**Background**

Estates, building sites and rescue teams carry crates and tools over ground that vans can't cross. They need a battery-powered tracked cargo transport robot, driven by radio control, with a railed flat deck and a tow coupling. About 100 a year will be sold, at a middle price for professional equipment.

**Goals**

- Carry 200 kg on a clear area of at least 600 × 1,000 mm, loaded by hand no higher than 600 mm. Longer goods must fit now and then.
- Tow a 300 kg trailer on level ground. The coupling must take a rearward pull of 2,940 N.
- Reach 22 km/h on the level, and turn on the spot when laden.
- With 200 kg aboard, climb 30° for short stretches, cross a 20° side slope and mount a 150 mm kerb.
- Load soft ground with no more than 15 kPa on average.
- Work for two hours of mixed driving on one charge.
- Stop, and hold on the 30° slope, when power or the radio link fails.

**Constraints**

- No more than 1,500 mm long and 950 mm wide, to pass a 1 m gate.
- Net mass 205 kg.
- 72 V supply, to suit the users' chargers; 4 kW rated drive power.
- Trailers have 50 mm ball couplings to ISO 1103, which need the ball's centre 350 to 420 mm above the ground.
- Outdoor use in rain and mud, from -15 to 60 °C.
- Users look after the running gear themselves with ordinary hand tools.

# The design

**What the ground asks of it**

Laden, the machine weighs 205 + 200 = 405 kg, or 3,970 N. A 30° climb with a drag of a tenth of the weight needs 3,970 × (0.5 + 0.1 × 0.87) = 2,330 N. On a ridge, one wheel may carry half the machine, so wheels, arms and axles are sized for 2,000 N each.

Tracks 180 mm wide, touching the ground over 895 mm, give 3,970 / (2 × 0.18 × 0.895) = 12.3 kPa. They stand 560 mm apart, which leaves room between them for a narrow body.

**A track with a raised nose**

If the front road wheel also ended the track, a 150 mm kerb would meet it above its centre, which is only 88 mm up. The track therefore rises to an idler at 258 mm, and a top roller carries it back over the drive wheel.

At 22 km/h, rigid wheels would pass every stone to the load, so all six ground wheels are sprung. The middle and front wheels hang on 200 mm arms, the drive wheel on a longer one. An equal share is 660 N a wheel. On a road arm that puts about 890 N on the damper, and its 48 N/mm spring, preloaded by 5 mm, closes (890 - 240) / 48 = 14 of its 40 mm.

**Eight to one, through a chain that keeps its length**

Hub motors would need no chain, but each would have to give the full 175 N·m at the wheel and would ride unsprung. Instead, two 2 kW motors lie in the body. Spur gears of 21 and 56 teeth and a 420 chain on 14 and 42 teeth give a ratio of 8.

| Each side | Needed | Available |
|---|---|---|
| Pull, 30° climb | 1,165 N | 23 × 8 × 0.95 / 0.103 = 1,700 N peak |
| Pull, turn on the spot, friction 0.6 | 0.6 × 3,970 × 895 / (4 × 560) + 200 = 1,150 N | 1,700 N peak |
| Motor speed at 22 km/h | 4,530 rpm | 4,800 rpm |
| Holding at 30° | 990 N | 24 × 8 / 0.103 = 1,860 N |

Rated torque gives only 470 N a track, so climbs and laden turns are short-time duties. Each motor has a spring-applied brake, which closes when power goes.

The rear arm swings about the jackshaft. With a pivot 40 mm above or below that shaft, the 7° swing would change the chain's centre distance by up to 40 × sin 7° = 5 mm. The arm turns on a hard-chromed sleeve round the shaft's aluminium housing, so the centre distance stays the same. The housing carries both the chain pull and the wheel load. The chain pulls 175 / 0.085 = 2,060 N, which puts about 2,570 N on the outer 6005 bearing. The jackshaft's keys see 71 MPa under the brake's torque: 5,120 N / (24 × 3 mm²).

**Keeping the track on**

Two nine-pocket sprockets push two rows of lugs. A polyethylene ring between them runs with 3 mm of play a side and guides the track.

Rising arms free an estimated 39 mm of track. An idler fixed in a slot would let that hang loose, so the idler sits on a bell crank, drawn by a 32 N/mm spring compressed by 48 mm. After 4 mm of recoil a solid stop takes the track's pull. Undoing one nut slackens the track.

**Arms that are twisted**

Wheel and damper lie on opposite sides of a road arm, 95 and 29 mm from its middle. At the 2,000 N case, with the arm fully up, they twist it with 2,000 × 0.095 + 2,860 × 0.029 = 273 N·m. The solid 26 mm web sees about 28 MPa; a plain 8 mm web would see about 245 MPa, too much for cast A356.

The pivot shafts run right across the chassis. At the boss the bending is 255 N·m, or 98 MPa in the 29.85 mm C45 journal.

At 200 to 400 a year of each kind, arms and cranks are sand-cast in A356 and heat-treated, then faced and bored. Casting asks for 1.5 to 2° of draft and fillets round the bosses. Milling them from solid would waste most of the block, and a die would not pay.

**A narrow steel bay under a light skin**

A load-bearing outer hull would need stiff openings for arms and dampers. Here a welded bay 270 mm wide carries everything: 4 mm S355 sides and a 3 mm S235 floor folded up into both bulkheads. A 1.5 mm hull covers the upper ends of the dampers beside it. Laser cutting, folding and welding need no dedicated dies at 100 a year.

Deck load passes from the cross tubes through the lid into the tops of the bay's sides. If all 200 kg lie evenly along one side's overhang, each of the four supporting tubes takes 490 N at 118 mm: 58 N·m. With a 1.5 mm wall that is about 95 MPa, but 4 × 95 = 380 MPa if the load is heaped over one tube, too much for S235. These four are therefore of S355 with 3 mm walls, and see about 64 and 256 MPa.

The tow ball's centre is 72 mm above the axis of its 35 mm square tube. The 2,940 N pull gives 212 N·m, and about 135 MPa at the ball's hole, in S355.

**Power, air and cables**

The battery holds 72 × 45 = 3,240 Wh. At 4 kW it gives 56 A, behind a 150 A fuse, an isolator and a contactor. If a tenth of that power becomes heat, an estimated 70 m³/h of filtered air leaves about 17 K warmer. It enters high at the front, passes the battery first and leaves low at the rear. Two floor holes drain any water.

Motors, controllers and battery stay in the bay, so no cable crosses a moving joint. The hull's leads meet the bay at one plug.

**Putting it together and looking after it**

Chassis, hull and deck are welded and coated first. The gear cases go into the open bay, the jackshafts in their housings enter through its walls from outside, and the motors follow; then come pivots, arms, wheels and tracks, then electrics and battery. The hull is lowered over the bay, followed by fenders, hitch and belly pan.

Deck and lid come off together after eight screws. Draw studs set the chains, eight nipples grease the pivots, and holes in the hull admit a socket to the upper damper bolts. The deck's crossbars unscrew for long goods.

**Check against the brief**

The buyer's answer on the mass and the changes named below hold up the release.

- **Load and deck:** met statically for a load spread along the deck; 200 kg heaped on one end may overload the nearest supporting cross tube and is to be tested: on one side's overhang, 100 mm from the end, it puts 1,960 × 396 / 276 = 2,810 N on that tube, or about 367 MPa, too much for S355. Unless the rails can be shown to take enough, the outer two need a larger section. With all of it on one side's overhang and over one support, that tube sees about 256 MPa. The clear area is 700 × 1,156 mm, and the mat's top is at 540 mm. Crossbars at the rails' bends would reach 619 mm, and one would have to come off to load below 600 mm. They sit lower, at 593 mm, with their screws' heads at 599 mm, and can stay on.
- **Size:** met, at 1,323 × 852 mm over hitch tube, front hoop and side buffers. The idlers swing forward as the arms rise, which adds less than 40 mm.
- **Mass:** missed. The groups add up to an estimated 237 kg. The 32 kg too many outweigh the battery, so no cheap change removes them; the buyer is to be asked whether 237 kg will do. Wheel loads then rise by 8%, and the 30° climb needs 2,520 N of the 3,390 N peak.
- **Speed:** met by gearing and power; drag takes 397 N × 6.1 m/s = 2.4 kW.
- **Turning:** met at friction 0.6; near 0.9, at the estimated mass, it needs slightly more than the peak pull, so the motors' peak must rise by about 4%.
- **Slopes:** met statically with the load centred on the deck. With the machine's mass 350 mm up and the load's 750 mm up, the centre lies at 548 mm. On hard ground the treads bear only on their crowns, 322 mm from the middle, so it tips sideways at about 30°, less a few degrees for the lean of the springs. It tips backwards at about 39°. With the load heaped 300 mm behind the middle, that falls to about 28°, so a yellow warning label on each deck side tube, 200 mm long, marks where the load's centre must lie on steep slopes: within 100 mm of the middle. It then tips at about 36°, less the lean of the springs, which is to be tested. With the rear springs closed by over 30 mm, that lean is about 4°. The 32° left is too near 30° on estimated heights, so stiffer rear springs or a shorter label must be worked out. All 200 kg on the lower overhang would tip it sideways at about 20°, so the label must also ask for a load centred across. At the estimated mass, the climb takes 2.7 times the rated torque, for a time the motor's maker must confirm, and friction above tan 30° = 0.58.
- **Kerb:** to be tested.
- **Ground pressure:** met once the cleats have sunk in, 12.3 kPa, or 13.3 kPa at the estimated mass.
- **Towing:** met for the tube's strength and for the ball, 383 mm up with the springs extended and about 370 mm laden. Rolling a 300 kg trailer takes about 300 N, with the machine's own 397 N well below the rated 940 N.
- **Two hours:** to be tested. The average draw may be 1.6 kW; steady driving at 15 km/h on soft ground would fall short and need a larger battery.
- **Stop and hold:** the brakes hold 3,720 N against 1,990 N, or 2,140 N at the estimated mass; the response to a lost link is to be tested.
- **Supply and power:** met, 72 V and 2 × 2 kW.
- **Weather:** to be tested in rain and mud, and not yet met for temperature. At 60 °C outside, the air would leave the bay near 77 °C. The battery would pass the 60 °C usual for lithium cells, which mostly can't be charged below 0 °C either; it needs cells rated for both, or cooling and a heater.
- **Upkeep:** to be tested. Adjusters and nipples lie outside the bay, but tool reach is to be tried on the first machine.
- **Price:** not costed; all pieces are to be costed before release.

Other weak spots: clearance is 112 mm under the floor with the springs extended, but 72 mm under the belly pan's arched rod and 61 mm under the road arms' ends. With the rear arm fully up, the axle's end passes only about 2 mm inside the skirt, which must be cut back there. The crossbars steady the rails; they aren't rated to hold a sliding load, which must be lashed.

design.py (build123d, millimetres) builds the pieces and their assembly, and ends with product, the parts list, where each made piece names the folder of its shop programs. Its other words: bodies: what moves as one, the first standing still; joins: how the copies of a body hold; rolls: how it runs on the floor; cables: drawn only; order: each copy with the way it comes from, and how far; show: about six seconds of the product at work; along: threaded on before the wire is fixed; carries: the load of its use; yearly: how many are made in a year; spec: the ratings, loads, sizes and flows of such a product; drives: what moves each axis; tools: tool points with their payload; tolerances: datums, sizes and fits that matter, by piece. Part 1 of 4:

FILE: design.py
"""Tracked cargo transport robot. x to the right, y forward from the rear end of the deck, z up from the floor."""
from math import acos, asin, atan2, cos, degrees, dist, pi, radians, sin, tan

from build123d import *


def toward(at, length, angle):
    """The point that lies length from at, in the direction angle."""
    return at[0] + length * cos(radians(angle)), at[1] + length * sin(radians(angle))


def heading(a, b):
    return degrees(atan2(b[1] - a[1], b[0] - a[0]))


SIDES = (-1, 1)  # left, right
ZERO = (0, 0)
SHEET = 1.5  # hull, lid, deck floor
PLATE, WALL = 3, 4  # chassis floor, ledge and equipment plate; chassis sides
EDGE = 0.5  # lead-in chamfer
SLIP = 0.02  # play of a slip fit
DOWEL_PRESS, BEARING_PRESS, BUSH_PRESS = 0.03, 0.03, 0.06  # interference in aluminium; the bearing seats are P7
PITCH = {3: 0.5, 4: 0.7, 6: 1, 8: 1.25, 10: 1.5, 12: 1.75, 20: 2.5}  # ISO 261
TAP_DRILL = {6: 5, 8: 6.8, 10: 8.5, 12: 10.2}
CLEAR = {3: 3.2, 4: 4.5, 6: 6.6, 8: 9, 10: 11, 12: 13, 20: 21}
CLINCH_HOLE, RIVET_NUT_HOLE, STANDOFF_HOLE, WIDE_HOLE = 8.7, 9, 4.2, 7.5  # the last for M6 into welded work

# Deck
DECK_W, DECK_L, DECK_Z = 740, 1200, 515
TUBE, TUBE_WALL, TUBE_CORNER = 20, 1.5, 2
DECK_TOP, RAIL_X, CROSS_L = DECK_Z + TUBE, (DECK_W - TUBE) / 2, DECK_W - 2 * TUBE
CROSS_Y, SUPPORT_Y = (10, 1190), (220, 496, 704, 980)  # the latter lie on the lid, and carry the deck
SUPPORT_WALL, SUPPORT_CORNER = 3, 4
MARK_L, MARK_W, MARK_T = 200, 14, 0.5  # on steep slopes the load's centre must lie within this length
RAIL_FOOT, RAIL_SHOULDER, RAIL_KNEE, RAIL_H, BEND_R = 588, 450, 77, 149, 40
RAIL_SLOPE = heading((-RAIL_FOOT, RAIL_KNEE), (-RAIL_SHOULDER, RAIL_H))
RAIL_PATH = [(-RAIL_FOOT, 0), (-RAIL_FOOT, RAIL_KNEE), (-RAIL_SHOULDER, RAIL_H), (RAIL_SHOULDER, RAIL_H), (RAIL_FOOT, RAIL_KNEE), (RAIL_FOOT, 0)]
HOOP_X, HOOP_OUT, HOOP_ANGLE, HOOP_LEG, HOOP_WALL = 278, 22, 35, 53, 3
HOOP_END = toward((HOOP_X, HOOP_OUT), HOOP_LEG, -HOOP_ANGLE)
HOOP_PATH = [(-HOOP_END[0], HOOP_END[1]), (-HOOP_X, HOOP_OUT), (HOOP_X, HOOP_OUT), HOOP_END]
CROSSBAR_Y, CROSSBAR_Z, CROSSBAR_TILT = 12, 583, 35  # the heads of its screws stay below 600
LUG_L, LAP, LAP_PLAY, LUG_SCREW, HEAD_SEAT = 28, 24, 0.8, 16, (16, 7.5)  # the last: width and height of the flat under the screw
END_FROM = LUG_L - LAP + LAP_PLAY
CROSSBAR_L = CROSS_L - 2 * (END_FROM + LUG_L)
WIRE, WIRE_PITCH, WIRES = 4.5, 69, 17
SET_DOWN = 0.04  # the wires sink this far into each other at the welded crossings
RUNNER_Z, RUNNER_L, TOP_RUNNER_Z, TOP_RUNNER_L = (540, 600), 1150, 662, 932
FLOOR_W, FLOOR_L = 688, 1172
MAT_W, MAT_L, MAT_T, STUD_H, STUD_PITCH = 684, 1168, 3, 1, 30
LOAD_Z = DECK_TOP + SHEET + MAT_T + STUD_H

# Hull and lid
HULL_X, HULL_REAR, HULL_FRONT, HULL_BOTTOM = 178, 18, 1195, 271
BEVEL_X, BEVEL_Y, RETURN = 25, 34, 82
NOSE_RISE = (900, 310)  # the lower edge rises from this y to this height
GASKET_T, GASKET_GAP, GASKET_W, GASKET_OUT = 5, 3.6, 8, 8  # foam, drawn free; the lid squeezes it 28% and then lies on the chassis sides
LID_Z = DECK_Z - SHEET
TOP = LID_Z - GASKET_GAP
LID_PLAY, LID_EDGE, LID_SCREW_Z, LID_SCREW_X, LID_SCREW_Y, LID_EAR = 2, 496, 498, 110, (161, 1052), 7
RIVET_NUT_HEAD, RIVET_NUT_THREAD = 1, (-4, -12)  # from the outer face of the hull
LAMP_X, LAMP_Z, LAMP_D, LAMP_THREAD, LENS_D = 110, 407, 62, 50, 41
VENT_Z, VENT_PITCH, VENT_D = 363, 16, 3
BUTTON_X, BUTTON_Z, BUTTON_D, BUTTON_THREAD = (-85, -50), 458, 28, 25
SOCKET_AT, SOCKET_D, SOCKET_FLANGE_T, SOCKET_PLATE = (48, 456), 30, 4, (54, 34)
SOCKET_SCREWS, SOCKET_PLATE_SCREWS = ([(x, z) for x in (-22, 22)] for z in (0, 22))
FITTING_DEPTH, BACK_NUT = 33, 9  # lamps, buttons, socket and their nuts behind the panel
AERIAL_Y, AERIAL_Z, AERIAL_THREAD, AERIAL_STUD = 220, 455, 12, 13  # outside the right side panel and the front panel

# Fenders, as (y, z)
FENDER_X, FENDER_TAIL, FENDER_RIDGE, FENDER_NOSE = 390, (62, 313), (571, 493), (1156, 393)
SKIRT_Z = 146
SKIRT_EDGE = [(172, SKIRT_Z, 2), (474, SKIRT_Z, 10), (592, 243, 25), (694, SKIRT_Z, 10), (1036, SKIRT_Z, 10), (1148, 328, 30)]
FENDER_T, FENDER_R, FENDER_LIP, LIP_CORNER, FENDER_SCREW_UP, FENDER_SCREW_PITCH = 3, 4, 22, 9, 12, 117
ROOFS = [(FENDER_TAIL, 1, 12, 450), (FENDER_NOSE, -1, 25, 420)]  # free end, way to the ridge, first screw, length of the lip
FENDER_SCREWS = [toward(toward(tip, first + k * FENDER_SCREW_PITCH, heading(tip, FENDER_RIDGE)), FENDER_SCREW_UP, heading(tip, FENDER_RIDGE) + 90 * way)
                 for tip, way, first, _ in ROOFS for k in range(4)]
PORT_AT, PORT_D = (575, 372), 106
SLOT_Z, SLOT_L, SLOT_W, SLOT_PITCH, SLOT_LEAN = 269, 124, 24, 55, 30
SLOT_GROUPS = [(204, 6, 1), (683, 8, -1)]  # first y, count, way of the lean
BUFFER_AT, BUFFER_D, BUFFER_L = ((293, 184), (848, 218)), 32, 36

# Hitch
HITCH, HITCH_WALL, HITCH_CORNER, HITCH_Z, HITCH_END, HITCH_L = 35, 3, 4, 311, -91, 340
BALL_D, BALL_Y, BALL_Z, BALL_SHANK = 50, -52, 383, 66  # ISO 1103
RECEIVER, RECEIVER_WALL, RECEIVER_Y, BEAM_Y, HITCH_BOLT_Y = 40, 2, 24, 110, (165, 225)
NUT_BAR, BALL_SLEEVE_D = (100, 25, 15), 27  # inside the hitch tube
RECEIVER_Z = HITCH_Z + (RECEIVER - HITCH) / 2 - RECEIVER_WALL
NUT_BAR_Y = HITCH_END + HITCH_L - NUT_BAR[0]

# Track: 180 x 72, 37 pitches
TRACK_X, TRACK_W, TRACK_T, TRACK_CORD, TRACK_LINKS = 280, 180, 9, 6.1, 37
CLEAT_H, RIB_PITCH, RIB_H, RIB_L, RIB_LEAN = 19, 7.5, 1.5, 18, 20
LUG_ROW, LUG_W, LUG_H, LUG_FOOT, LUG_TIP = 32, 22, 24, 28, 8
SPROCKET_R, SPROCKET_T, POCKETS, WHEEL_R = 97, 20, 9, 60
POCKET_W, POCKET_DEPTH, POCKET_MOUTH = LUG_FOOT + 2, LUG_H + 2, 4
GUIDE_D, GUIDE_PLAY, GUIDE_HUB_D = 190, 3, 130  # the ring between the rows of lugs
RUN_Z = CLEAT_H + TRACK_T
DRIVE_AT, IDLER_AT = (160, RUN_Z + SPROCKET_R), (1142, 258)
ROLLER_AT = (555, 372)

# Suspension
SWING_L, SWING_ANGLE = 377, 12
JACK_AT = toward(DRIVE_AT, SWING_L, SWING_ANGLE)
SWING_X, SWING_W, SWING_WEB, BARREL_D, SWING_BOSS_D = 208, 102, 26, 88, 36
SWING_BOSSES, REAR_EYE = [(140, -20), (210, 0)], (48, 6)  # along and across the arm, from the axle
AXLE_PLATE_T, AXLE_PLATE_END, OUTER_PLATE_X, AXLE_SLOT = 8, 50, 350, 36
TAB, TAB_T, ADJUSTER_T, ADJUSTER_L = 26, 6, 9, 72
ARM_L, ARM_DROP, ARM_EYE, ARM_X, ARM_W, ARM_WEB = 200, 120, 145, 166, 38, 26
RECESS = 4  # in each face of the swing arm
BOSS_FOOT, EYE_FOOT = 3, 5  # fillets round a cast boss, and round the road arm's damper boss
ARM_BOSSES, ARM_BARREL_L = [(0, 50), (ARM_EYE, 24), (ARM_L, 42)], 80  # place and diameter; the barrel reaches out over the track
ARM_ANGLE = degrees(asin(ARM_DROP / ARM_L))
ARMS = [((830, RUN_Z + WHEEL_R + ARM_DROP), 180 + ARM_ANGLE), ((895, RUN_Z + WHEEL_R + ARM_DROP), -ARM_ANGLE)]  # pivot and direction: middle, front
MIDDLE_AT, FRONT_AT = (toward(pivot, ARM_L, angle) for pivot, angle in ARMS)
PIVOT_D, BUSH_PLAY, END_PLAY = 30, 0.1, 0.2
JOURNAL_PLAY = 0.15  # as ground: the chrome and the pressing-in of the bushes each take up a part
ARM_BUSH, SWING_BUSH = (PIVOT_D, 34, 25), (65, 70, 30)  # bore, outside, length
WIPER_RISE, WIPER_W, THRUST_T, THRUST_PLAY, ARM_THRUST_D, SWING_THRUST_D = 5, 4, 1.5, 0.3, 47, 86  # in and on each end of a barrel
CAP_D, CAP_T, NIPPLE_THREAD = 44, 4, 5.5
DAMPER_X, DAMPER_L, STROKE, EYE_W, EYE_BORE, EYE_D = 156, 200, 40, 16, 15, 24
SLEEVE_FLANGE, SLEEVE_BORE, EYE_TAP = 2, 10.2, 18
COIL_D, COIL_WIRE, COILS, COIL_FROM, COIL_TO, COIL_FREE, CYLINDER_END = 37, 6, 9, 58, 178, 125, 126
ROD_D, BUMP_D, BUMP_L, BUMP_CUP = 10, 18, 22, (20, 23)  # the bump stop, in its cup on the rod, takes the last 10 of the stroke
LOWER_EYES = [toward(toward(DRIVE_AT, REAR_EYE[0], SWING_ANGLE), REAR_EYE[1], SWING_ANGLE + 90), *(toward(pivot, ARM_EYE, angle) for pivot, angle in ARMS)]
DAMPER_ANGLES = (88, 92, 86)
UPPER_EYES = [toward(eye, DAMPER_L, angle) for eye, angle in zip(LOWER_EYES, DAMPER_ANGLES)]
DAMPER_BOSS_D, DOUBLER_D, DOUBLER_T, DAMPER_POST_D, ACCESS_D = 28, 64, 6, 22, 26
BOSS_FACE = DAMPER_X - EYE_W / 2 - SLEEVE_FLANGE

# Wheels and axles, on sealed bearings 6005-2RS C3
SHAFT, BEARING_D, BEARING_W, COLLAR, HUB_BORE = 25, 47, 12, 30, 40
RING_L, SPAN, NIP, END_TAP = 12, 118, 0.5, 22  # spacer ring, width over a pair of bearings, shaft short of its stack, end threads
SPACER_BORE, SLEEVE_WALL = 25.2, 2.2
TWIN_W, RIM_W, WAIST_D, MIDDLE_W = 144, 26, 62, 2 * BEARING_W + RING_L
TWIN_IN, TWIN_OUT = TRACK_X - SPAN / 2, TRACK_X + SPAN / 2
ROLLER_AXLE_END = TWIN_OUT - 2 * NIP
MIDDLE_IN, MIDDLE_OUT = TRACK_X - MIDDLE_W / 2, TRACK_X + MIDDLE_W / 2
HUB_X, HUB_PILOT, DRUM_D, DRUM_W, HUB_PCD, HUB_SCREWS = SWING_X + RING_L, 66, 108, 2 * LUG_ROW - SPROCKET_T, 90, 5
HUB_TAP, PILOT_PLAY, DRIVE_STUD, DRIVE_THREAD = 19, 0.3, 35, 24

# Chain 420
CHAIN_P, CHAIN_ROLLER, CHAIN_LINKS, CHAIN_X, TOOTH_W, CHAIN_INSIDE = 12.7, 7.77, 88, 338, 5.8, 6.4
BIG_TEETH = 42
SMALL_TEETH, SMALL_HUB_D, SMALL_HUB_L = 14, 38, 30
BIG_R, SMALL_R = (CHAIN_P / 2 / sin(pi / n) for n in (BIG_TEETH, SMALL_TEETH))
TOOTH_TIP, TOOTH_SEAT, TOOTH_TAPER = 3, 4.1, (5, 1)  # the last: height and depth of the lead-in on each side of a tooth

# Chassis
CHASSIS_X, CHASSIS_Z, BULKHEADS, HORNS, LEDGE = 135, 112, (290, 990), (56, 1150), 20
BAY_X, BAY_Y = CHASSIS_X - WALL, sum(BULKHEADS) / 2
POST_D, POST_TAP, POST_PILOT, HULL_PLAY, HULL_SLOT, WELD_PLAY = 16, 16, 8, 0.75, 11, 0.3
PIVOT_BOSS_D, PIVOT_BOSS_L, PIVOT_SCREW_X, PIVOT_FLAT_W, PIVOT_FLAT = 44, 36, 150, 12, 14  # the last: from the shaft's axis
PIVOT_BOSS_X, PIVOT_BOSS_BORE = ARM_X - THRUST_T - END_PLAY - PIVOT_BOSS_L, PIVOT_D + 0.15
TRAY_Z, EQUIPMENT_Y, BRACKET = 300, (300, 520), (20, 20, 12)
BRACKET_X = BAY_X - BRACKET[0] / 2
TRAY_SCREWS = [(side * BRACKET_X, y) for side in SIDES for y in (EQUIPMENT_Y[0] + 10, EQUIPMENT_Y[1] - 10)]
CONNECTOR_Z, CONNECTOR_THREAD, CONNECTOR_IN, COUPLING, PLUG_OUT = 440, 40, 14, (8, 20), 48  # the last three from the bulkhead's outer face
LOOM = ("rear lamps", "front lamps", "front aerial", "side aerial", "wake", "stop button", "lamp button")  # round the charging lead
LOOM_WAYS = {"charge": ZERO, **{name: toward(ZERO, 12, 360 * (k - 0.5) / len(LOOM)) for k, name in enumerate(LOOM)}}
ISOLATOR_AT, ISOLATOR_THREAD, ISOLATOR_DEPTH, ISOLATOR_STUD = (-75, 345), 25, 42, 12
FAN, FAN_T, FILTER_T, AIR_HOLE, FAN_PITCH, AIR_Z = 120, 25, 8, 114, 105, (227, 440)  # air goes out low at the rear, and comes in high at the front
DRAIN_D, DRAINS = 5, [(20 - BAY_X, BULKHEADS[0] + 20), (BAY_X - 20, BULKHEADS[1] - 20)]  # in the floor, for water that gets past the filters
FAN_SCREWS = [(u * FAN_PITCH / 2, v * FAN_PITCH / 2) for u in SIDES for v in SIDES]

# Tensioner: the idler hangs on a bell crank, and a spring under a shelf draws the crank's lever down
CRANK_L, CRANK_ANGLE, LEVER_L, LEVER_RISE, LEVER_R = 100, -75, 80, 12, 13
CRANK_W, CRANK_WEB, CRANK_BARREL_D, IDLER_SEAT, IDLER_COLLAR = 100, 40, 50, 32, 38
CRANK_X = PIVOT_BOSS_X - THRUST_T - END_PLAY - CRANK_W / 2
CRANK_AT = toward(IDLER_AT, -CRANK_L, CRANK_ANGLE)
LEVER_AT = toward(CRANK_AT, LEVER_L, 180 - LEVER_RISE)
DRAW_BOLT, DRAW_BOLT_L, DRAW_THREAD, DRAW_EYE, DRAW_HOLE = 12, 200, 180, (25, 14), 13.5  # DIN 444 LB, threaded nearly to the eye
CLEVIS_W, CLEVIS_DEPTH, PIN_SHOULDER, PIN_THREAD = 14.4, 16, 40, 16  # the depth is measured from the pin
LEVER_W = PIN_SHOULDER - 2 * END_PLAY  # over the milled cheeks: the nut seats on the pin's shoulder and leaves them free
SPRING_D, SPRING_WIRE, SPRING_COILS, SPRING_FREE, SPRING_L = 56, 7, 6.5, 128, 80  # 32 N/mm: 800 N in the track as drawn, 500 N with all arms on their stops
SEAT_T, SEAT_SPIGOT, STOP_NOSE_D, RECOIL = 4, 4, 19, 4  # the lower seat's nose lets the spring close by RECOIL, and then takes the track's pull
SPRING_SHELF_T, SPRING_SHELF_L, SPRING_SHELF_Z = 8, 80, UPPER_EYES[2][1]
SPRING_TOP = SPRING_SHELF_Z - SPRING_SHELF_T / 2 - SEAT_T
SPRING_FOOT = SPRING_TOP - SPRING_L

# Belly pan, as (x, z)
PAN_T, PAN_Y, PAN_Z, PAN_SCREW, PAN_FLANGE = 4, 140, 117, (78, 140), (105, 34)
PAN_HALF = [(124, PAN_Z), (162, 76), (186, 76)]
PAN_TOP, PAN_BRACKET, PAN_FOOT, PAN_REAR_SCREW = PAN_Z + PAN_T / 2, (40, 20, 12), (146, 116, 135, 175), (103, 160)  # the foot's end, sole, toe and heel
ARCH_D, ARCH_R = 12, 45
ARCH_PATH = [(-162, 76), (-122, 120), (-54, 120), (0, 111), (54, 120), (122, 120), (162, 76)]

# Spur stage and jackshaft, filled with fluid grease through a plug; motor, cover, case, chassis side, housing flange and end cap lie on flange sealant
MODULE, PINION_TEETH, GEAR_TEETH, FACE_W, BACKLASH, GEAR_GAP = 2, 21, 56, 18, 0.15, 3
CENTRES = MODULE * (PINION_TEETH + GEAR_TEETH) / 2
CASE_R, CASE_WALL, CASE_FLOOR, COVER_T = (73, 58), 12.5, 12, 10
CASE_H = CASE_FLOOR + FACE_W + 2 * GEAR_GAP
CASE_SCREWS = [*(toward(ZERO, CASE_R[0] - CASE_WALL / 2, a) for a in (90, 150, 210, 270)), *(toward((CENTRES, 0), CASE_R[1] - CASE_WALL / 2, a) for a in (-50, 50))]
DOWELS, DOWEL_D, DOWEL_L = [toward(ZERO, CASE_R[0] - CASE_WALL / 2, 180), toward((CENTRES, 0), CASE_R[1] - CASE_WALL / 2, 24)], 6, 16
COVER_POCKET, DOWEL_SLOT, DOWEL_IN = (36, 7), 7, 10
CASE_PLUGS, PLUG_HOLE = [(58, way * 44) for way in SIDES], 18  # filler and drain; their holes in the chassis side
GEAR_X, MOTOR_X = BAY_X - CASE_H + GEAR_GAP, BAY_X - CASE_H - COVER_T
MOTOR_D, MOTOR_L, BRAKE_D, BRAKE_L, MOTOR_SPIGOT, MOTOR_PCD, MOTOR_SHAFT, MOTOR_SHOULDER = 150, 108, 135, 32, 70, 90, 19, 3
PINION_HUB_D, PINION_HUB_L = 36, GEAR_X - MOTOR_X - MOTOR_SHOULDER
GEAR_HUB_D, GEAR_HUB_L, HUB_NOSE = 42, 18, 2  # the nose of a hub bears on the bearing's inner ring
KEY, MOTOR_KEY = (8, 7, 4, 3.3, 32), (6, 6, 3.5, 2.8, 22)  # DIN 6885: width, height, depth in the shaft, in the hub, length
JACK_IN = GEAR_X + FACE_W + GEAR_HUB_L
JACK_END = CHAIN_X + TOOTH_W / 2
JACK_OUT = JACK_END - TOOTH_W - SMALL_HUB_L
KEY_X = ((GEAR_X + JACK_IN) / 2, (JACK_OUT + JACK_END) / 2)
HOUSING_IN, HOUSING_OUT, HOUSING_PILOT, HOUSING_NECK = BAY_X - CASE_FLOOR + 1, 328, 62, 76
FLANGE_D, FLANGE_T, FLANGE_PCD, FLANGE_SCREWS = 112, 10, 94, 6
JOURNAL = (SWING_X - THRUST_T - END_PLAY, SWING_X + SWING_W + THRUST_T + END_PLAY)
SWING_WASHER_T = 2
LOCK_THREAD, LOCK_PITCH, LOCK_NUT_D, LOCK_NUT_H, LOCK_WASHER_T, TAB_SLOT = 60, 2, 80, 11, 1.5, (8, 27.3)  # DIN 981 KM12, DIN 5406 MB12; width and floor of the tab's slot
SEAL_D, SEAL_W = 50, 7
SEAL_X = HOUSING_OUT - SEAL_W - 1

# Electrics; places on the equipment plate as (x, y)
SHELF = TRAY_Z + PLATE
BATTERY, BATTERY_Y = (230, 340, 200), 780
BATTERY_FEET = [(side * BRACKET_X, y) for side in SIDES for y in (-184, 184)]
BATTERY_SCREWS = [(x, BATTERY_Y + y) for x, y in BATTERY_FEET]
CONTROLLER, CONTROLLER_BASE, CONTROLLER_AT = (146, 100, 46), (180, 110, 6), (414, 435)
CONTROLLER_SCREWS = [(u, v) for u in (-82, 82) for v in (-42, 42)]
UNITS = {"Main fuse": ((-45, 472), 30), "Converter fuse": ((-45, 395), 18), "Contactor": ((-10, 335), 20), "Converter": ((75, 478), 28),
         "Receiver": ((-8, 478), 15)}  # place, half pitch of its screws
BOARD, BOARD_T, BOARD_AT, STANDOFF_L = (90, 110), 1.6, (67, 368), 10
BOARD_HOLES = [(x, y) for x in (-40, 40) for y in (-50, 0, 50)]
CLIP_H, FLOOR_TOP, BEAM_TOP = 5, CHASSIS_Z + PLATE, RECEIVER_Z + 1.5 * RECEIVER
CLIPS = [*((0, y, FLOOR_TOP) for y in (770, 935)), *((x, BEAM_Y, BEAM_TOP) for x in (*BUTTON_X, LAMP_X))]
LOOM_X, LOOM_Z, LOOM_CLIPS = HULL_X - SHEET - CLIP_H, 484, (340, 600, 850)  # along the right side panel
OUTPUT_X = -20
PLUGS = {"supply": (-6, 46), "fan": (14, 47), "stop button": (OUTPUT_X, -5), "lamp button": (3, -30), "receiver": (3, 26), "left controller": (5, -47),
         "right controller": (21, -47), "front lamps": (OUTPUT_X, 20), "rear lamps": (OUTPUT_X, 7), "left brake": (OUTPUT_X, -19), "right brake": (OUTPUT_X, -32),
         "contactor": (OUTPUT_X, -45)}  # on the board

# Cargo
CRATE_L, LONG_CRATE_L, CRATE_W, CRATE_H, SKID_H, BOARD_WALL = 505, 640, 265, 192, 15, 15
CRATE_X, CRATE_Y, LONG_CRATE_AT = 21, (221, 228), (-198, 835)
STRAP_X, STRAP_W, STRAP_T, HOOK_WIRE, HOOK_L = -25, 38, 2, 6, 48


# ---- Sketches and features that pieces share ----

UP = (Align.CENTER, Align.CENTER, Align.MIN)
DOWN = (Align.CENTER, Align.CENTER, Align.MAX)


def outline(*corners):
    """A polygon through (x, y) or (x, y, corner radius)."""
    points = [c[:2] for c in corners]
    clockwise = sum(a[0] * b[1] - b[0] * a[1] for a, b in zip(points, points[1:] + points[:1])) < 0
    with BuildSketch() as s:
        Polygon(*(points[::-1] if clockwise else points), align=None)
        for x, y, radius in (c for c in corners if len(c) == 3):
            fillet(s.vertices().sort_by_distance((x, y, 0))[0], radius)
    return s.sketch


def half_section(*corners):
    """The half section of a round piece, through (diameter, z) or (diameter, z, chamfer)."""
    points = [Vector(c[0] / 2, c[1]) for c in corners]
    broken = []
    for k, (point, corner) in enumerate(zip(points, corners)):
        neighbours = points[k - 1], points[(k + 1) % len(points)]
        broken += [point + (n - point).normalized() * corner[2] for n in neighbours] if len(corner) == 3 else [point]
    return Plane.XZ * outline(*((p.X, p.Y) for p in broken))


def folded(path, thickness, radius):
    """The section of a sheet folded along the middle line path, with that inside radius."""
    ways = [heading(a, b) for a, b in zip(path, path[1:])]
    skins = []
    for side in (1, -1):
        skin = [toward(path[0], side * thickness / 2, ways[0] + 90)]
        for point, before, after in zip(path[1:], ways, ways[1:]):
            turn = (after - before + 180) % 360 - 180
            corner = toward(point, side * thickness / 2 / cos(radians(turn / 2)), before + turn / 2 + 90)
            skin.append((*corner, radius if turn * side > 0 else radius + thickness))
        skins.append(skin + [toward(path[-1], side * thickness / 2, ways[-1] + 90)])
    return outline(*skins[0], *skins[1][::-1])


def flange(start, end, out, up, thickness, leg, radius=None):
    """A square bend, of one thickness' radius unless given, and its straight leg. The sheet ends at the edge from start to end, running out, and folds up."""
    start, along, out, up = Vector(start), Vector(end) - Vector(start), Vector(out), Vector(up)
    radius = radius or thickness
    with BuildPart() as p:
        with BuildSketch(Plane(start + up * radius, out, out.cross(up))):
            Circle(radius + thickness)
            Circle(radius, mode=Mode.SUBTRACT)
            Rectangle(3 * radius, 3 * radius, align=(Align.MIN, Align.MAX), mode=Mode.INTERSECT)
            with Locations((radius, 0)):
                Rectangle(thickness, leg, align=Align.MIN)
        extrude(amount=along.length, dir=along.normalized())
    return p.part


def box_section(width, height, wall, corner):
    with BuildSketch() as s:
        RectangleRounded(width, height, corner)
        RectangleRounded(width - 2 * wall, height - 2 * wall, corner - wall, mode=Mode.SUBTRACT)
    return s.sketch


def round_section(outside, inside=0):
    with BuildSketch() as s:
        Circle(outside / 2)
        if inside:
            Circle(inside / 2, mode=Mode.SUBTRACT)
    return s.sketch


def hexagon(flats):
    with BuildSketch() as s:
        RegularPolygon(flats / 2, 6, major_radius=False)
    return s.sketch


def bent_line(path, radius):
    with BuildLine() as line:
        FilletPolyline(*path, radius=radius)
    return line.wire()


def at_start(path):
    return Plane(path[0], z_dir=Vector(path[1]) - Vector(path[0]))


def pilot_depth(size, depth):
    return depth + 3 * PITCH[size]


def drill_point(diameter):
    return diameter / 2 / tan(radians(59))


def tapped(size, depth):
    """A blind tapped hole below z = 0, with the rest of its drilled hole."""
    core, deep = TAP_DRILL[size], pilot_depth(size, depth)
    with BuildPart() as p:
        revolve(half_section((0, 0), (size, 0), (size, -depth), (core, -depth), (core, -deep), (0, -deep - drill_point(core))))
    return p.part


def bolt_circle(diameter, count, first=0, at=ZERO):
    return [toward(at, diameter / 2, first + 360 * k / count) for k in range(count)]


def wraps(wheels):
    """For a band that runs anticlockwise round (centre, radius) wheels: each with the angles at which the band meets and leaves it."""
    leave = [heading(a, b) - degrees(acos((ra - rb) / dist(a, b))) for (a, ra), (b, rb) in zip(wheels, wheels[1:] + wheels[:1])]
    return [(at, radius, leave[k - 1], leave[k - 1] + (leave[k] - leave[k - 1]) % 360) for k, (at, radius) in enumerate(wheels)]


def band(wheels, more=0):
    """The face inside such a band, more larger all round."""
    arcs = [[toward(at, radius + more, a) for a in (on, (on + off) / 2, off)] for at, radius, on, off in wraps(wheels)]
    with BuildSketch() as s:
        with BuildLine():
            for k, arc in enumerate(arcs):
                Line(arcs[k - 1][2], arc[0])
                ThreePointArc(*arc)
        make_face()
    return s.sketch


def band_runs(wheels):
    arcs = wraps(wheels)
    return [(*a, dist(toward(a[0], a[1], a[3]), toward(b[0], b[1], b[2]))) for a, b in zip(arcs, arcs[1:] + arcs[:1])]


def band_length(wheels):
    return sum(radius * radians(off - on) + run for _, radius, on, off, run in band_runs(wheels))


def on_band(wheels, first, way):
    """The point of the band, and its outward direction, that lies way beyond the angle first on the first wheel."""
    runs = band_runs(wheels)
    way = (way + runs[0][1] * radians((first - runs[0][2]) % 360)) % band_length(wheels)
    for at, radius, on, off, run in runs * 2:
        arc = radius * radians(off - on)
        if way <= arc + run:
            angle = on + degrees(min(way, arc) / radius)
            return toward(toward(at, radius, angle), max(way - arc, 0), angle + 90), angle
        way -= arc + run


def chain_pins():
    """The chain's pins, one pitch apart, from the front of the small sprocket."""
    pitch = CHAIN_P
    for _ in range(3):
        way, pins = 0, []
        for _ in range(CHAIN_LINKS):
            pins.append(on_band(CHAIN_WHEELS, 0, way)[0])
            for _ in range(3):
                way += pitch - dist(pins[-1], on_band(CHAIN_WHEELS, 0, way)[0])
        pitch *= band_length(CHAIN_WHEELS) / way
    return pins


def chain_teeth(count, radius):
    """A roller chain sprocket with a gap on +x: seats for the rollers, and flanks struck from the next seat."""
    step, flank, tip = 360 / count, CHAIN_P - TOOTH_SEAT, radius + TOOTH_TIP
    spread = degrees(acos((radius**2 + tip**2 - flank**2) / (2 * radius * tip)))
    with BuildSketch() as s:
        with BuildLine():
            for angle in (k * step for k in range(count)):
                seat = toward(ZERO, radius, angle)
                roots = [toward(seat, TOOTH_SEAT, angle + way * (90 + step / 2)) for way in SIDES]
                tips = [toward(ZERO, tip, angle + a) for a in (spread - step, step - spread, spread)]
                RadiusArc(tips[0], roots[0], -flank)
                ThreePointArc(roots[0], toward(seat, -TOOTH_SEAT, angle), roots[1])
                RadiusArc(roots[1], tips[1], -flank)
                RadiusArc(tips[1], tips[2], -tip)
        make_face()
    return s.sketch


def tooth_taper(radius, start):
    """The rim of a chain wheel's blank, as (diameter, z): both sides slope toward the tips."""
    tip, (height, depth) = 2 * (radius + TOOTH_TIP + EDGE), TOOTH_TAPER
    return [(tip - 2 * height, start), (tip, start + depth), (tip, start + TOOTH_W - depth), (tip - 2 * height, start + TOOTH_W)]


def spur_teeth(count):
    """Involute teeth of 20 degrees, with a tooth on +x."""
    pitch = MODULE * count / 2
    base, root, tip = pitch * cos(radians(20)), pitch - 1.25 * MODULE, pitch + MODULE
    low = max(base, root)

    def half_angle(radius):
        pressure = acos(base / max(radius, base))
        return degrees((pi * MODULE / 2 - BACKLASH) / 2 / pitch + tan(radians(20)) - radians(20) - tan(pressure) + pressure)

    with BuildSketch() as s:
        with BuildLine():
            for angle in (360 * k / count for k in range(count)):
                flanks = [[toward(ZERO, r, angle + way * half_angle(r)) for r in (root, low, pitch, tip)] for way in SIDES]
                for points in flanks:
                    ThreePointArc(*points[1:])
                    if low > root:
                        Line(*points[:2])
                RadiusArc(flanks[0][3], flanks[1][3], -tip)
                Line(flanks[1][0], toward(ZERO, root, angle + 360 / count - half_angle(root)))
        make_face()
    return s.sketch


def keyway(bore, key):
    """The keyway of a hub, toward +x."""
    with BuildSketch() as s:
        Rectangle(bore / 2 + key[3], key[0] + 2 * SLIP, align=(Align.MIN, Align.CENTER))
    return s.sketch


CHAIN_WHEELS = [(JACK_AT, SMALL_R), (DRIVE_AT, BIG_R)]
TRACK_WHEELS = [(DRIVE_AT, SPROCKET_R), (FRONT_AT, WHEEL_R), (IDLER_AT, WHEEL_R), (ROLLER_AT, WHEEL_R)]
CHAIN_PINS = chain_pins()
DRIVE_TURN = heading(DRIVE_AT, min(CHAIN_PINS, key=lambda pin: dist(pin, toward(DRIVE_AT, BIG_R, 156))))  # a chain roller and a track lug lie here


# ---- Chassis ----

def motor_way(side):
    """The left motor lies behind its jackshaft and the right one ahead, so both drives take the same pieces."""
    return 0 if side > 0 else 180


def on_case(side, point):
    return JACK_AT[0] + side * point[0], JACK_AT[1] - point[1]


CONTROLLER_HOLES = [(CONTROLLER_AT[0] + u, CONTROLLER_AT[1] + v) for u, v in CONTROLLER_SCREWS]
PIVOTS = [*(pivot for pivot, _ in ARMS), CRANK_AT]


def chassis_side(side):
    """A flat wall with the holes for that side's drive. The deck lies on its top edge, the gasket's ledge on two shoulders, and a foot reaches back over the belly pan."""
    (rear, front), shoulder, (end, sole, toe, heel) = BULKHEADS, TOP - PLATE, PAN_FOOT
    with BuildPart() as p:
        with BuildSketch(Plane.YZ):
            add(outline((HORNS[0], 342, 5), (HORNS[0], 285, 5), (215, 285, 30), (rear - 12, 215, 20), (rear - 12, heel, 20), (LOWER_EYES[0][0] - 10, heel, 30),
                        (end, toe, 5), (end, sole, 3), (rear - 20, sole, 10), (rear - 6, CHASSIS_Z, 3), (front + 6, CHASSIS_Z, 3),
                        (1075, 225, 30), (1078, 284, 20), (HORNS[1], 298, 20), (HORNS[1], 424, 10),
                        (front + LEDGE, 450, 20), (front + LEDGE, shoulder), (front, shoulder), (front, LID_Z), (rear, LID_Z), (rear, shoulder),
                        (SUPPORT_Y[0] + TUBE, shoulder), (SUPPORT_Y[0] + TUBE, LID_Z, 2), (SUPPORT_Y[0] - TUBE, LID_Z, 5), (160, 395, 40)))
            for places, diameter in (([JACK_AT], HOUSING_PILOT + WELD_PLAY), (bolt_circle(FLANGE_PCD, FLANGE_SCREWS, at=JACK_AT), CLEAR[8]),
                                     ([on_case(side, s) for s in CASE_SCREWS], CLEAR[6]), ([on_case(side, s) for s in CASE_PLUGS], PLUG_HOLE),
                                     (CONTROLLER_HOLES, CLINCH_HOLE), ([ROLLER_AT], COLLAR + WELD_PLAY), (PIVOTS, PIVOT_BOSS_D + WELD_PLAY),
                                     (UPPER_EYES, DAMPER_BOSS_D + WELD_PLAY), (LOWER_EYES[:1], ACCESS_D), (FENDER_SCREWS, POST_PILOT + WELD_PLAY)):
                with Locations(*places):
                    Circle(diameter / 2, mode=Mode.SUBTRACT)
        extrude(amount=WALL)
    return p.part


def make_right_chassis_side():
    return chassis_side(1)


def make_left_chassis_side():
    return chassis_side(-1)


def make_chassis_floor():
    rear, front, low, high = BULKHEADS[0] + PLATE / 2, BULKHEADS[1] - PLATE / 2, CHASSIS_Z + PLATE / 2, LID_Z - 1
    with BuildPart() as p:
        extrude(Plane.YZ * folded([(rear, high), (rear, low), (front, low), (front, high)], PLATE, PLATE), BAY_X, both=True)
        with BuildSketch(Plane.XZ.offset(-rear)):
            for at, size in (((0, CONNECTOR_Z), CONNECTOR_THREAD), (ISOLATOR_AT, ISOLATOR_THREAD)):
                with Locations(at):
                    Circle(size / 2 + 0.15)
            with Locations(*((side * PAN_SCREW[0], PAN_SCREW[1]) for side in SIDES)):
                Circle(CLINCH_HOLE / 2)
        extrude(amount=PLATE, both=True, mode=Mode.SUBTRACT)
        for y, z in zip((rear, front), AIR_Z):
            with BuildSketch(Plane.XZ.offset(-y)), Locations((0, z)):
                Circle(AIR_HOLE / 2)
                with Locations(*FAN_SCREWS):
                    Circle(CLEAR[4] / 2)
            extrude(amount=PLATE, both=True, mode=Mode.SUBTRACT)
        with Locations(*DRAINS):
            Hole(DRAIN_D / 2)
    return p.part


def round_the_bay(out, width, thickness, corner):
    """A flat frame that lies out from the bay's walls."""
    across_bay, along_bay = 2 * (CHASSIS_X + out), BULKHEADS[1] - BULKHEADS[0] + 2 * out
    with BuildPart() as p:
        extrude(box_section(across_bay + 2 * width, along_bay + 2 * width, width, corner + width), thickness)
    return p.part


def make_bay_ledge():
    """Carries the gasket. It is dropped on before the bay is welded, and draws sides and bulkheads to size."""
    return round_the_bay(WELD_PLAY / 2, LEDGE, PLATE, EDGE)


def make_lid_gasket():
    return round_the_bay(GASKET_OUT, GASKET_W, GASKET_T, GASKET_OUT)


def make_bay_bracket():
    with BuildPart() as p:
        Box(*BRACKET)
        Hole(6 / 2)
    return p.part


PIVOT_END, CRANK_PIVOT_END = ARM_X + ARM_BARREL_L + THRUST_T + END_PLAY, PIVOT_BOSS_X + PIVOT_BOSS_L


def stepped_shaft(start, shoulders, end, seat):
    """A shaft along z with a collar between two seats, tapped M10 at both ends."""
    with BuildPart() as p:
        revolve(half_section((0, start), (seat, start, EDGE), (seat, shoulders[0]), (COLLAR, shoulders[0], EDGE),
                             (COLLAR, shoulders[1], EDGE), (seat, shoulders[1]), (seat, end, EDGE), (0, end)))
        with Locations(Pos(0, 0, end), Pos(0, 0, start) * Rot(180, 0, 0)):
            add(tapped(10, END_TAP), mode=Mode.SUBTRACT)
    return p.part


def pivot_blank(diameter, end):
    with BuildPart() as p:
        revolve(half_section((0, -end), (diameter, -end, 1), (diameter, end, 1), (0, end)))
    return p.part


def chromed_shaft(end):
    """Slides, on jointing paste, through two bosses of the chassis, whose set screws bear on its flats."""
    with BuildPart() as p:
        add(pivot_blank(PIVOT_D - JOURNAL_PLAY, end))
        with Locations(*((PIVOT_FLAT, 0, side * PIVOT_SCREW_X) for side in SIDES)):
            Box(PIVOT_D, PIVOT_D, PIVOT_FLAT_W, align=(Align.MIN, Align.CENTER, Align.CENTER), mode=Mode.SUBTRACT)
    return p.part


def make_pivot_shaft():
    with BuildPart() as p:
        add(chromed_shaft(PIVOT_END))
        with Locations(*(Rot(turn, 0, 0) * Pos(0, 0, PIVOT_END) for turn in (0, 180))):
            add(tapped(10, END_TAP), mode=Mode.SUBTRACT)
    return p.part


def make_crank_pivot():
    return chromed_shaft(CRANK_PIVOT_END)


def sleeve(outside, inside, length):
    """A ring with a lead-in at all four edges."""
    with BuildPart() as p:
        revolve(half_section((inside, 0, EDGE), (outside, 0, EDGE), (outside, length, EDGE), (inside, length, EDGE)))
    return p.part


def make_pivot_boss():
    """Each pair is welded into the chassis on a mandrel, which keeps them in line and sets their distance. The set screw takes up the play."""
    with BuildPart() as p:
        add(sleeve(PIVOT_BOSS_D, PIVOT_BOSS_BORE, PIVOT_BOSS_L))
        extrude(Plane((0, 0, PIVOT_SCREW_X - PIVOT_BOSS_X), z_dir=(1, 0, 0)) * round_section(8), PIVOT_BOSS_D, mode=Mode.SUBTRACT)
    return p.part


def make_end_cap():
    return plain_ring(CAP_D, CLEAR[10], CAP_T)


def make_sprocket_cap():
    """Closes the chain sprocket's keyway, and stays clear of the chain's plates (ISO 606)."""
    return plain_ring(SMALL_HUB_D, CLEAR[10], CAP_T)


def make_roller_sleeve():
    with BuildPart() as p:
        extrude(round_section(COLLAR, COLLAR - 2 * SLEEVE_WALL), TWIN_IN, both=True)
    return p.part


POST_L = HULL_X - SHEET - HULL_PLAY - CHASSIS_X


def make_hull_post():
    """Its pilot stands in a hole of the chassis side. The hull slides down past its cone with play, and the fender's screw draws the thin panel onto it."""
    with BuildPart() as p:
        revolve(half_section((0, -WALL), (POST_PILOT, -WALL, EDGE), (POST_PILOT, 0), (POST_D, 0, EDGE), (POST_D, POST_L, 1.5), (0, POST_L)))
        with Locations((0, 0, POST_L)):
            add(tapped(6, POST_TAP), mode=Mode.SUBTRACT)
    return p.part


def make_damper_post():
    length = SWING_X - AXLE_PLATE_T - ARM_X
    with BuildPart() as p:
        revolve(half_section((0, 0), (DAMPER_POST_D, 0, EDGE), (DAMPER_POST_D, length, EDGE), (0, length)))
        with Locations((0, 0, length)):
            add(tapped(10, EYE_TAP), mode=Mode.SUBTRACT)
    return p.part


def ring(outside, inside, length):
    with BuildPart() as p:
        revolve(half_section((inside, 0), (outside, 0, EDGE), (outside, length, EDGE), (inside, length)))
    return p.part


def make_damper_boss():
    return ring(DAMPER_BOSS_D, 10, BOSS_FACE - BAY_X + DOUBLER_T)


def make_boss_doubler():
    """Spreads the damper's moment over the inside of the chassis side."""
    return plain_ring(DOUBLER_D, DAMPER_BOSS_D + WELD_PLAY, DOUBLER_T)


SLEEVE_L = SLEEVE_FLANGE + EYE_W + END_PLAY


def make_damper_sleeve():
    """Clamped by the damper's bolt; the eye turns on it, and the flange spreads the load."""
    journal = EYE_BORE - BUSH_PLAY
    with BuildPart() as p:
        revolve(half_section((SLEEVE_BORE, 0), (DAMPER_POST_D, 0), (DAMPER_POST_D, SLEEVE_FLANGE, EDGE), (journal, SLEEVE_FLANGE),
                             (journal, SLEEVE_L, EDGE), (SLEEVE_BORE, SLEEVE_L)))
    return p.part


def make_spring_shelf():
    """Takes the thrust of both idler springs, and ties the chassis sides and the front damper bosses."""
    with BuildPart() as p:
        with BuildSketch():
            with Locations((0, BULKHEADS[1] + SPRING_SHELF_L / 2)):
                Rectangle(2 * BAY_X, SPRING_SHELF_L)
            with Locations((0, UPPER_EYES[2][0])), GridLocations(2 * BAY_X, 0, 2, 1):
                Rectangle(2 * DOUBLER_T, DAMPER_BOSS_D + 2, mode=Mode.SUBTRACT)
        extrude(amount=SPRING_SHELF_T)
        with Locations((0, LEVER_AT[0])), GridLocations(2 * CRANK_X, 0, 2, 1):
            Hole(DRAW_HOLE / 2)
    return p.part


def make_hitch_receiver():
    with BuildPart() as p:
        extrude(Plane.YZ * box_section(RECEIVER, RECEIVER, RECEIVER_WALL, HITCH_CORNER), BULKHEADS[0] - RECEIVER_Y)
        with Locations(*((y - RECEIVER_Y, 0) for y in HITCH_BOLT_Y)):
            Cylinder(CLEAR[10] / 2, RECEIVER, align=DOWN, mode=Mode.SUBTRACT)
    return p.part


def make_hitch_beam():
    with BuildPart() as p:
        extrude(Plane.YZ * box_section(RECEIVER, RECEIVER, RECEIVER_WALL, HITCH_CORNER), BAY_X, both=True)
    return p.part


def make_hitch_tube():
    with BuildPart() as p:
        extrude(Plane.YZ * box_section(HITCH, HITCH, HITCH_WALL, HITCH_CORNER), HITCH_L)
        with Locations(*((y - HITCH_END, 0) for y in HITCH_BOLT_Y)):
            Cylinder(CLEAR[10] / 2, HITCH, align=DOWN, mode=Mode.SUBTRACT)
        with Locations((BALL_Y - HITCH_END, 0)):
            Hole(CLEAR[20] / 2)
    return p.part


def make_hitch_nut_bar():
    """Lies in the hitch tube, so that the bolts clamp the floors of tube and receiver through solid steel."""
    with BuildPart() as p:
        Box(*NUT_BAR, align=(Align.MIN, Align.CENTER, Align.CENTER))
        with Locations(*((y - NUT_BAR_Y, 0) for y in HITCH_BOLT_Y)):
            Hole(10 / 2)
    return p.part


def make_ball_sleeve():
    """Keeps the tow ball's nut from crushing the tube."""
    return ring(BALL_SLEEVE_D, CLEAR[20], HITCH - 2 * HITCH_WALL - END_PLAY)


def make_belly_pan():
    path = [(-x, z) for x, z in PAN_HALF[::-1]] + PAN_HALF
    length = BULKHEADS[0] - PAN_Y - 2 * PAN_T
    with BuildPart() as p:
        extrude(Plane.XZ * folded(path, PAN_T, PAN_T), -length)
        add(flange((-PAN_FLANGE[0], length, PAN_TOP), (PAN_FLANGE[0], length, PAN_TOP), (0, 1, 0), (0, 0, 1), PAN_T, PAN_FLANGE[1]))
        with BuildSketch(Plane.XZ.offset(-length)):
            with Locations(*((side * PAN_SCREW[0], PAN_SCREW[1]) for side in SIDES)):
                Circle(CLEAR[6] / 2)
        extrude(amount=-2 * PAN_T, mode=Mode.SUBTRACT)
        with Locations(*((side * PAN_REAR_SCREW[0], PAN_REAR_SCREW[1] - PAN_Y, PAN_Z) for side in SIDES)):
            Hole(WIDE_HOLE / 2)
    return p.part


PAN_BRACKET_HOLE = BAY_X - PAN_REAR_SCREW[0]


def make_pan_bracket():
    """Welded to the foot of a chassis side; the pan's rear end bears up against it."""
    with BuildPart() as p:
        Box(*PAN_BRACKET, align=(Align.MIN, Align.CENTER, Align.CENTER))
        with Locations((PAN_BRACKET_HOLE, 0)):
            Hole(6 / 2)
    return p.part


def make_arched_member():
    with BuildPart() as p:
        sweep(at_start(ARCH_PATH) * round_section(ARCH_D), bent_line(ARCH_PATH, ARCH_R))
    return p.part


UNIT_SCREWS = [(x, y + way * half) for (x, y), half in UNITS.values() for way in SIDES]
STANDOFFS = [(BOARD_AT[0] + x, BOARD_AT[1] + y) for x, y in BOARD_HOLES]


def make_equipment_plate():
    with BuildPart() as p:
        with BuildSketch():
            with Locations((0, sum(EQUIPMENT_Y) / 2)):
                RectangleRounded(2 * (BAY_X - 2), EQUIPMENT_Y[1] - EQUIPMENT_Y[0], 5)
        extrude(amount=PLATE)
        for places, diameter in ((TRAY_SCREWS, WIDE_HOLE), (UNIT_SCREWS, CLEAR[4]), (STANDOFFS, STANDOFF_HOLE)):
            with Locations(*places):
                Hole(diameter / 2)
    return p.part


def make_control_board():
    with BuildPart() as p:
        Box(*BOARD, BOARD_T, align=UP)
        with Locations(*BOARD_HOLES):
            Hole(CLEAR[3] / 2)
    return p.part


# ---- Drive ----

CASE_ENDS = [(ZERO, CASE_R[0]), ((CENTRES, 0), CASE_R[1])]
MOTOR_SCREWS = bolt_circle(MOTOR_PCD, 4, at=(CENTRES, 0))
COUNTERSINK = 13.44  # ISO 10642 M6


def make_gear_case():
    with BuildPart() as p:
        extrude(band(CASE_ENDS), CASE_H)
        extrude(Plane.XY.offset(CASE_FLOOR) * band(CASE_ENDS, -CASE_WALL), CASE_H, mode=Mode.SUBTRACT)
        with Locations(Rot(180, 0, 0)):
            CounterSinkHole(HOUSING_PILOT / 2, HOUSING_PILOT / 2 + EDGE, counter_sink_angle=90)
        with Locations(*bolt_circle(FLANGE_PCD, FLANGE_SCREWS), *CASE_PLUGS):
            Hole(8 / 2)
        with Locations(*CASE_SCREWS):
            Hole(CLEAR[6] / 2)
        with Locations(*((*at, CASE_H) for at in DOWELS)):
            Hole((DOWEL_D - DOWEL_PRESS) / 2, DOWEL_IN + 1)
    return p.part


def dowel_slot():
    """The far dowel only clocks the cover, so its slot points at the other one."""
    with BuildSketch() as s:
        with Locations(DOWELS[0]):
            SlotOverall(DOWEL_SLOT, DOWEL_D + 2 * SLIP, rotation=heading(*DOWELS))
    return s.sketch


def make_gear_cover():
    with BuildPart() as p:
        extrude(band(CASE_ENDS), COVER_T)
        Cylinder(COVER_POCKET[0] / 2, COVER_POCKET[1], align=UP, mode=Mode.SUBTRACT)
        with Locations((CENTRES, 0)):
            Hole(MOTOR_SPIGOT / 2)
        with Locations(*CASE_SCREWS):
            Hole(6 / 2)
        with Locations(DOWELS[1]):
            Hole((DOWEL_D + SLIP) / 2)
        extrude(dowel_slot(), COVER_T, mode=Mode.SUBTRACT)
        with Locations(*(Pos(*at) * Rot(180, 0, 0) for at in MOTOR_SCREWS)):
            CounterSinkHole(CLEAR[6] / 2, COUNTERSINK / 2, counter_sink_angle=90)
    return p.part


def wheel_blank(bore, hub, hub_length, tip, face):
    with BuildPart() as p:
        revolve(half_section((bore, 0), (hub, 0, EDGE), (hub, hub_length), (tip, hub_length), (tip, hub_length + face), (bore, hub_length + face)))
    return p.part


def make_pinion():
    with BuildPart() as p:
        add(wheel_blank(MOTOR_SHAFT, PINION_HUB_D, PINION_HUB_L, PINION_HUB_D + 1, FACE_W))
        extrude(Plane.XY.offset(PINION_HUB_L) * spur_teeth(PINION_TEETH), FACE_W)
        Hole(MOTOR_SHAFT / 2)
        extrude(keyway(MOTOR_SHAFT, MOTOR_KEY), PINION_HUB_L + FACE_W, mode=Mode.SUBTRACT)
        extrude(Plane((0, 0, PINION_HUB_L / 2), z_dir=(1, 0, 0)) * round_section(6), PINION_HUB_D, mode=Mode.SUBTRACT)
    return p.part


GEAR_HOLES, GEAR_HOLE_D = bolt_circle(72, 6, 30), 20


def keyed_blank(hub, rim, bore=SHAFT):
    """A wheel on the jackshaft: its nose stands on z = 0, and its rim, as (diameter, z), at the other end of the hub."""
    start, end = rim[0][1], rim[-1][1]
    with BuildPart() as p:
        revolve(half_section((bore, 0, EDGE), (COLLAR, 0), (COLLAR, HUB_NOSE), (hub, HUB_NOSE, 1.5), (hub, start), *rim, (bore, end, EDGE)))
    return p.part


def make_gear():
    length, core = GEAR_HUB_L + FACE_W, GEAR_HUB_D + 1
    with BuildPart() as p:
        extrude(Plane.XY.offset(GEAR_HUB_L) * spur_teeth(GEAR_TEETH), FACE_W)
        Hole(GEAR_HUB_D / 2)
        add(keyed_blank(GEAR_HUB_D, [(core, GEAR_HUB_L), (core, length)]))
        extrude(keyway(SHAFT, KEY), length, mode=Mode.SUBTRACT)
        with Locations(*GEAR_HOLES):
            Hole(GEAR_HOLE_D / 2)
    return p.part


def jackshaft_blank():
    return stepped_shaft(NIP, (JACK_IN + BEARING_W - GEAR_X, JACK_OUT - BEARING_W - GEAR_X), JACK_END - NIP - GEAR_X, SHAFT)

def make_jackshaft():
    with BuildPart() as p:
        add(jackshaft_blank())
        with BuildSketch(Plane.YZ.offset(SHAFT / 2 - KEY[2])):
            with Locations(*((0, x - GEAR_X) for x in KEY_X)):
                SlotOverall(KEY[4], KEY[0], rotation=90)
        extrude(amount=KEY[1], mode=Mode.SUBTRACT)
    return p.part


def shaft_housing_blank():
    """Carries the jackshaft inside and the swing arm's sleeve outside; z is measured from the robot's middle."""
    seat, face, neck = BEARING_D - BEARING_PRESS, CHASSIS_X + FLANGE_T, JOURNAL[0] - SWING_WASHER_T
    pilot, shoulder = HOUSING_PILOT - 2 * SLIP, JACK_OUT - BEARING_W - END_PLAY
    with BuildPart() as p:
        revolve(half_section((seat, HOUSING_IN, EDGE), (pilot, HOUSING_IN, EDGE), (pilot, CHASSIS_X), (FLANGE_D, CHASSIS_X, EDGE), (FLANGE_D, face, EDGE),
                             (HOUSING_NECK, face, 2), (HOUSING_NECK, neck, EDGE), (LOCK_THREAD, neck), (LOCK_THREAD, HOUSING_OUT, 1.3),
                             (SEAL_D, HOUSING_OUT, EDGE), (SEAL_D, SEAL_X), (seat, SEAL_X, EDGE), (seat, shoulder), (HUB_BORE, shoulder),
                             (HUB_BORE, JACK_IN + BEARING_W), (seat, JACK_IN + BEARING_W)))
    return p.part


def make_shaft_housing():
    with BuildPart() as p:
        add(shaft_housing_blank())
        with Locations(*((*at, CHASSIS_X + FLANGE_T) for at in bolt_circle(FLANGE_PCD, FLANGE_SCREWS))):
            Hole(CLEAR[8] / 2)
        with BuildSketch(Plane.YZ.offset(TAB_SLOT[1])), Locations((0, HOUSING_OUT)):
            SlotCenterToCenter(2 * (HOUSING_OUT - JOURNAL[1]), TAB_SLOT[0], rotation=90)
        extrude(amount=LOCK_THREAD, mode=Mode.SUBTRACT)
    return p.part


SWING_SLEEVE = (SWING_BUSH[0] - JOURNAL_PLAY, LOCK_THREAD + BUSH_PLAY, JOURNAL[1] - JOURNAL[0])  # outside, bore, length


def make_swing_sleeve():
    """The swing arm's journal. It slides on over the thread, on jointing paste, and the lock nut clamps it between two washers."""
    return sleeve(*SWING_SLEEVE)


def make_swing_washer():
    return plain_ring(SWING_THRUST_D, LOCK_THREAD + THRUST_PLAY, SWING_WASHER_T)


def make_chain_sprocket():
    """Its hub is the land of the shaft seal."""
    with BuildPart() as p:
        add(keyed_blank(SMALL_HUB_D, tooth_taper(SMALL_R, SMALL_HUB_L)))
        extrude(chain_teeth(SMALL_TEETH, SMALL_R), SMALL_HUB_L + TOOTH_W, mode=Mode.INTERSECT)
        extrude(keyway(SHAFT, KEY), SMALL_HUB_L + TOOTH_W, mode=Mode.SUBTRACT)
    return p.part


HUB_HOLES = bolt_circle(HUB_PCD, HUB_SCREWS)


def chain_wheel_plate(thickness):
    window = outline((41, -11, 5), (66, -33, 6), (76, 0, 45), (66, 33, 6), (41, 11, 5))
    with BuildPart() as p:
        with BuildSketch():
            add(chain_teeth(BIG_TEETH, BIG_R))
            Circle((HUB_PILOT + PILOT_PLAY) / 2, mode=Mode.SUBTRACT)
            with PolarLocations(0, HUB_SCREWS, 180 / HUB_SCREWS):
                add(window, mode=Mode.SUBTRACT)
        extrude(amount=thickness)
        with Locations(*HUB_HOLES):
            Hole(CLEAR[8] / 2)
    return p.part


def make_chain_wheel():
    with BuildPart() as p:
        add(chain_wheel_plate(TOOTH_W))
        revolve(half_section((0, 0), *tooth_taper(BIG_R, 0), (0, TOOTH_W)), mode=Mode.INTERSECT)
    return p.part


SPROCKET_HOLES, SPROCKET_HOLE_D = bolt_circle(148, POCKETS, 180 / POCKETS), 20


def make_track_sprocket():
    """Each round-bottomed pocket clears all that a lug sweeps as it rolls in and out, and drives it at its foot."""
    with BuildPart() as p:
        with BuildSketch() as s:
            Circle(SPROCKET_R)
            with PolarLocations(SPROCKET_R, POCKETS):
                SlotOverall(2 * POCKET_DEPTH, POCKET_W, mode=Mode.SUBTRACT)
            fillet(s.vertices().sort_by_distance((0, 0, 0))[-2 * POCKETS:], POCKET_MOUTH)
            Circle((HUB_PILOT + PILOT_PLAY) / 2, mode=Mode.SUBTRACT)
        extrude(amount=SPROCKET_T)
        with Locations(*SPROCKET_HOLES):
            Hole(SPROCKET_HOLE_D / 2)
        with Locations(*HUB_HOLES):
            Hole(CLEAR[8] / 2)
    return p.part


def make_guide_ring():
    """Sits on the hub's drum between the two sprockets, and runs between the two rows of lugs: it keeps the track on the drive wheel."""
    bore, hub, rim = DRUM_D + 2 * PILOT_PLAY, DRUM_W / 2 - END_PLAY, LUG_ROW - LUG_W / 2 - GUIDE_PLAY
    with BuildPart() as p:
        revolve(half_section((bore, 0), (GUIDE_D, 0), (GUIDE_D, rim, 4), (GUIDE_HUB_D, rim), (GUIDE_HUB_D, hub, EDGE), (bore, hub, 1)))
        mirror(about=Plane.XY)
    return p.part


DRUM = (TRACK_X - DRUM_W / 2 - HUB_X, TRACK_X + DRUM_W / 2 - HUB_X)


def drive_hub_blank():
    seat, end = BEARING_D - BEARING_PRESS, JACK_END - HUB_X
    with BuildPart() as p:
        revolve(half_section((seat, 0, EDGE), (HUB_PILOT, 0, 1), (HUB_PILOT, DRUM[0]), (DRUM_D, DRUM[0], EDGE), (DRUM_D, DRUM[1], EDGE), (HUB_PILOT, DRUM[1]),
                             (HUB_PILOT, end, 1), (seat, end, EDGE), (seat, SPAN - BEARING_W), (HUB_BORE, SPAN - BEARING_W),
                             (HUB_BORE, BEARING_W + END_PLAY), (seat, BEARING_W + END_PLAY)))
    return p.part


def make_drive_hub():
    with BuildPart() as p:
        add(drive_hub_blank())
        with Locations(*HUB_HOLES):
            Hole(TAP_DRILL[8] / 2)
        with Locations(*((*at, z) for at in HUB_HOLES for z in DRUM)):
            Hole(8 / 2, HUB_TAP)
    return p.part


SPROCKET_OUT = TRACK_X + DRUM_W / 2 + SPROCKET_T


def chain_wheel_spacer_blank():
    return ring(DRUM_D, HUB_PILOT + PILOT_PLAY, CHAIN_X - TOOTH_W / 2 - SPROCKET_OUT)


def make_chain_wheel_spacer():
    with BuildPart() as p:
        add(chain_wheel_spacer_blank())
        with Locations(*HUB_HOLES):
            Hole(CLEAR[8] / 2)
    return p.part


def make_drive_axle(stock=0):
    half, seat = (OUTER_PLATE_X - SWING_X - NIP) / 2, SHAFT - SLIP + 2 * stock
    end = half + DRIVE_STUD
    with BuildPart() as p:
        revolve(half_section((0, -end), (12, -end, 1.2), (12, -half), (seat, -half, EDGE + stock), (seat, half, EDGE + stock), (12, half), (12, end, 1.2), (0, end)))
    return p.part


# ---- Suspension and wheels ----

WEB_DRAFT, BOSS_DRAFT = 2, 1.5
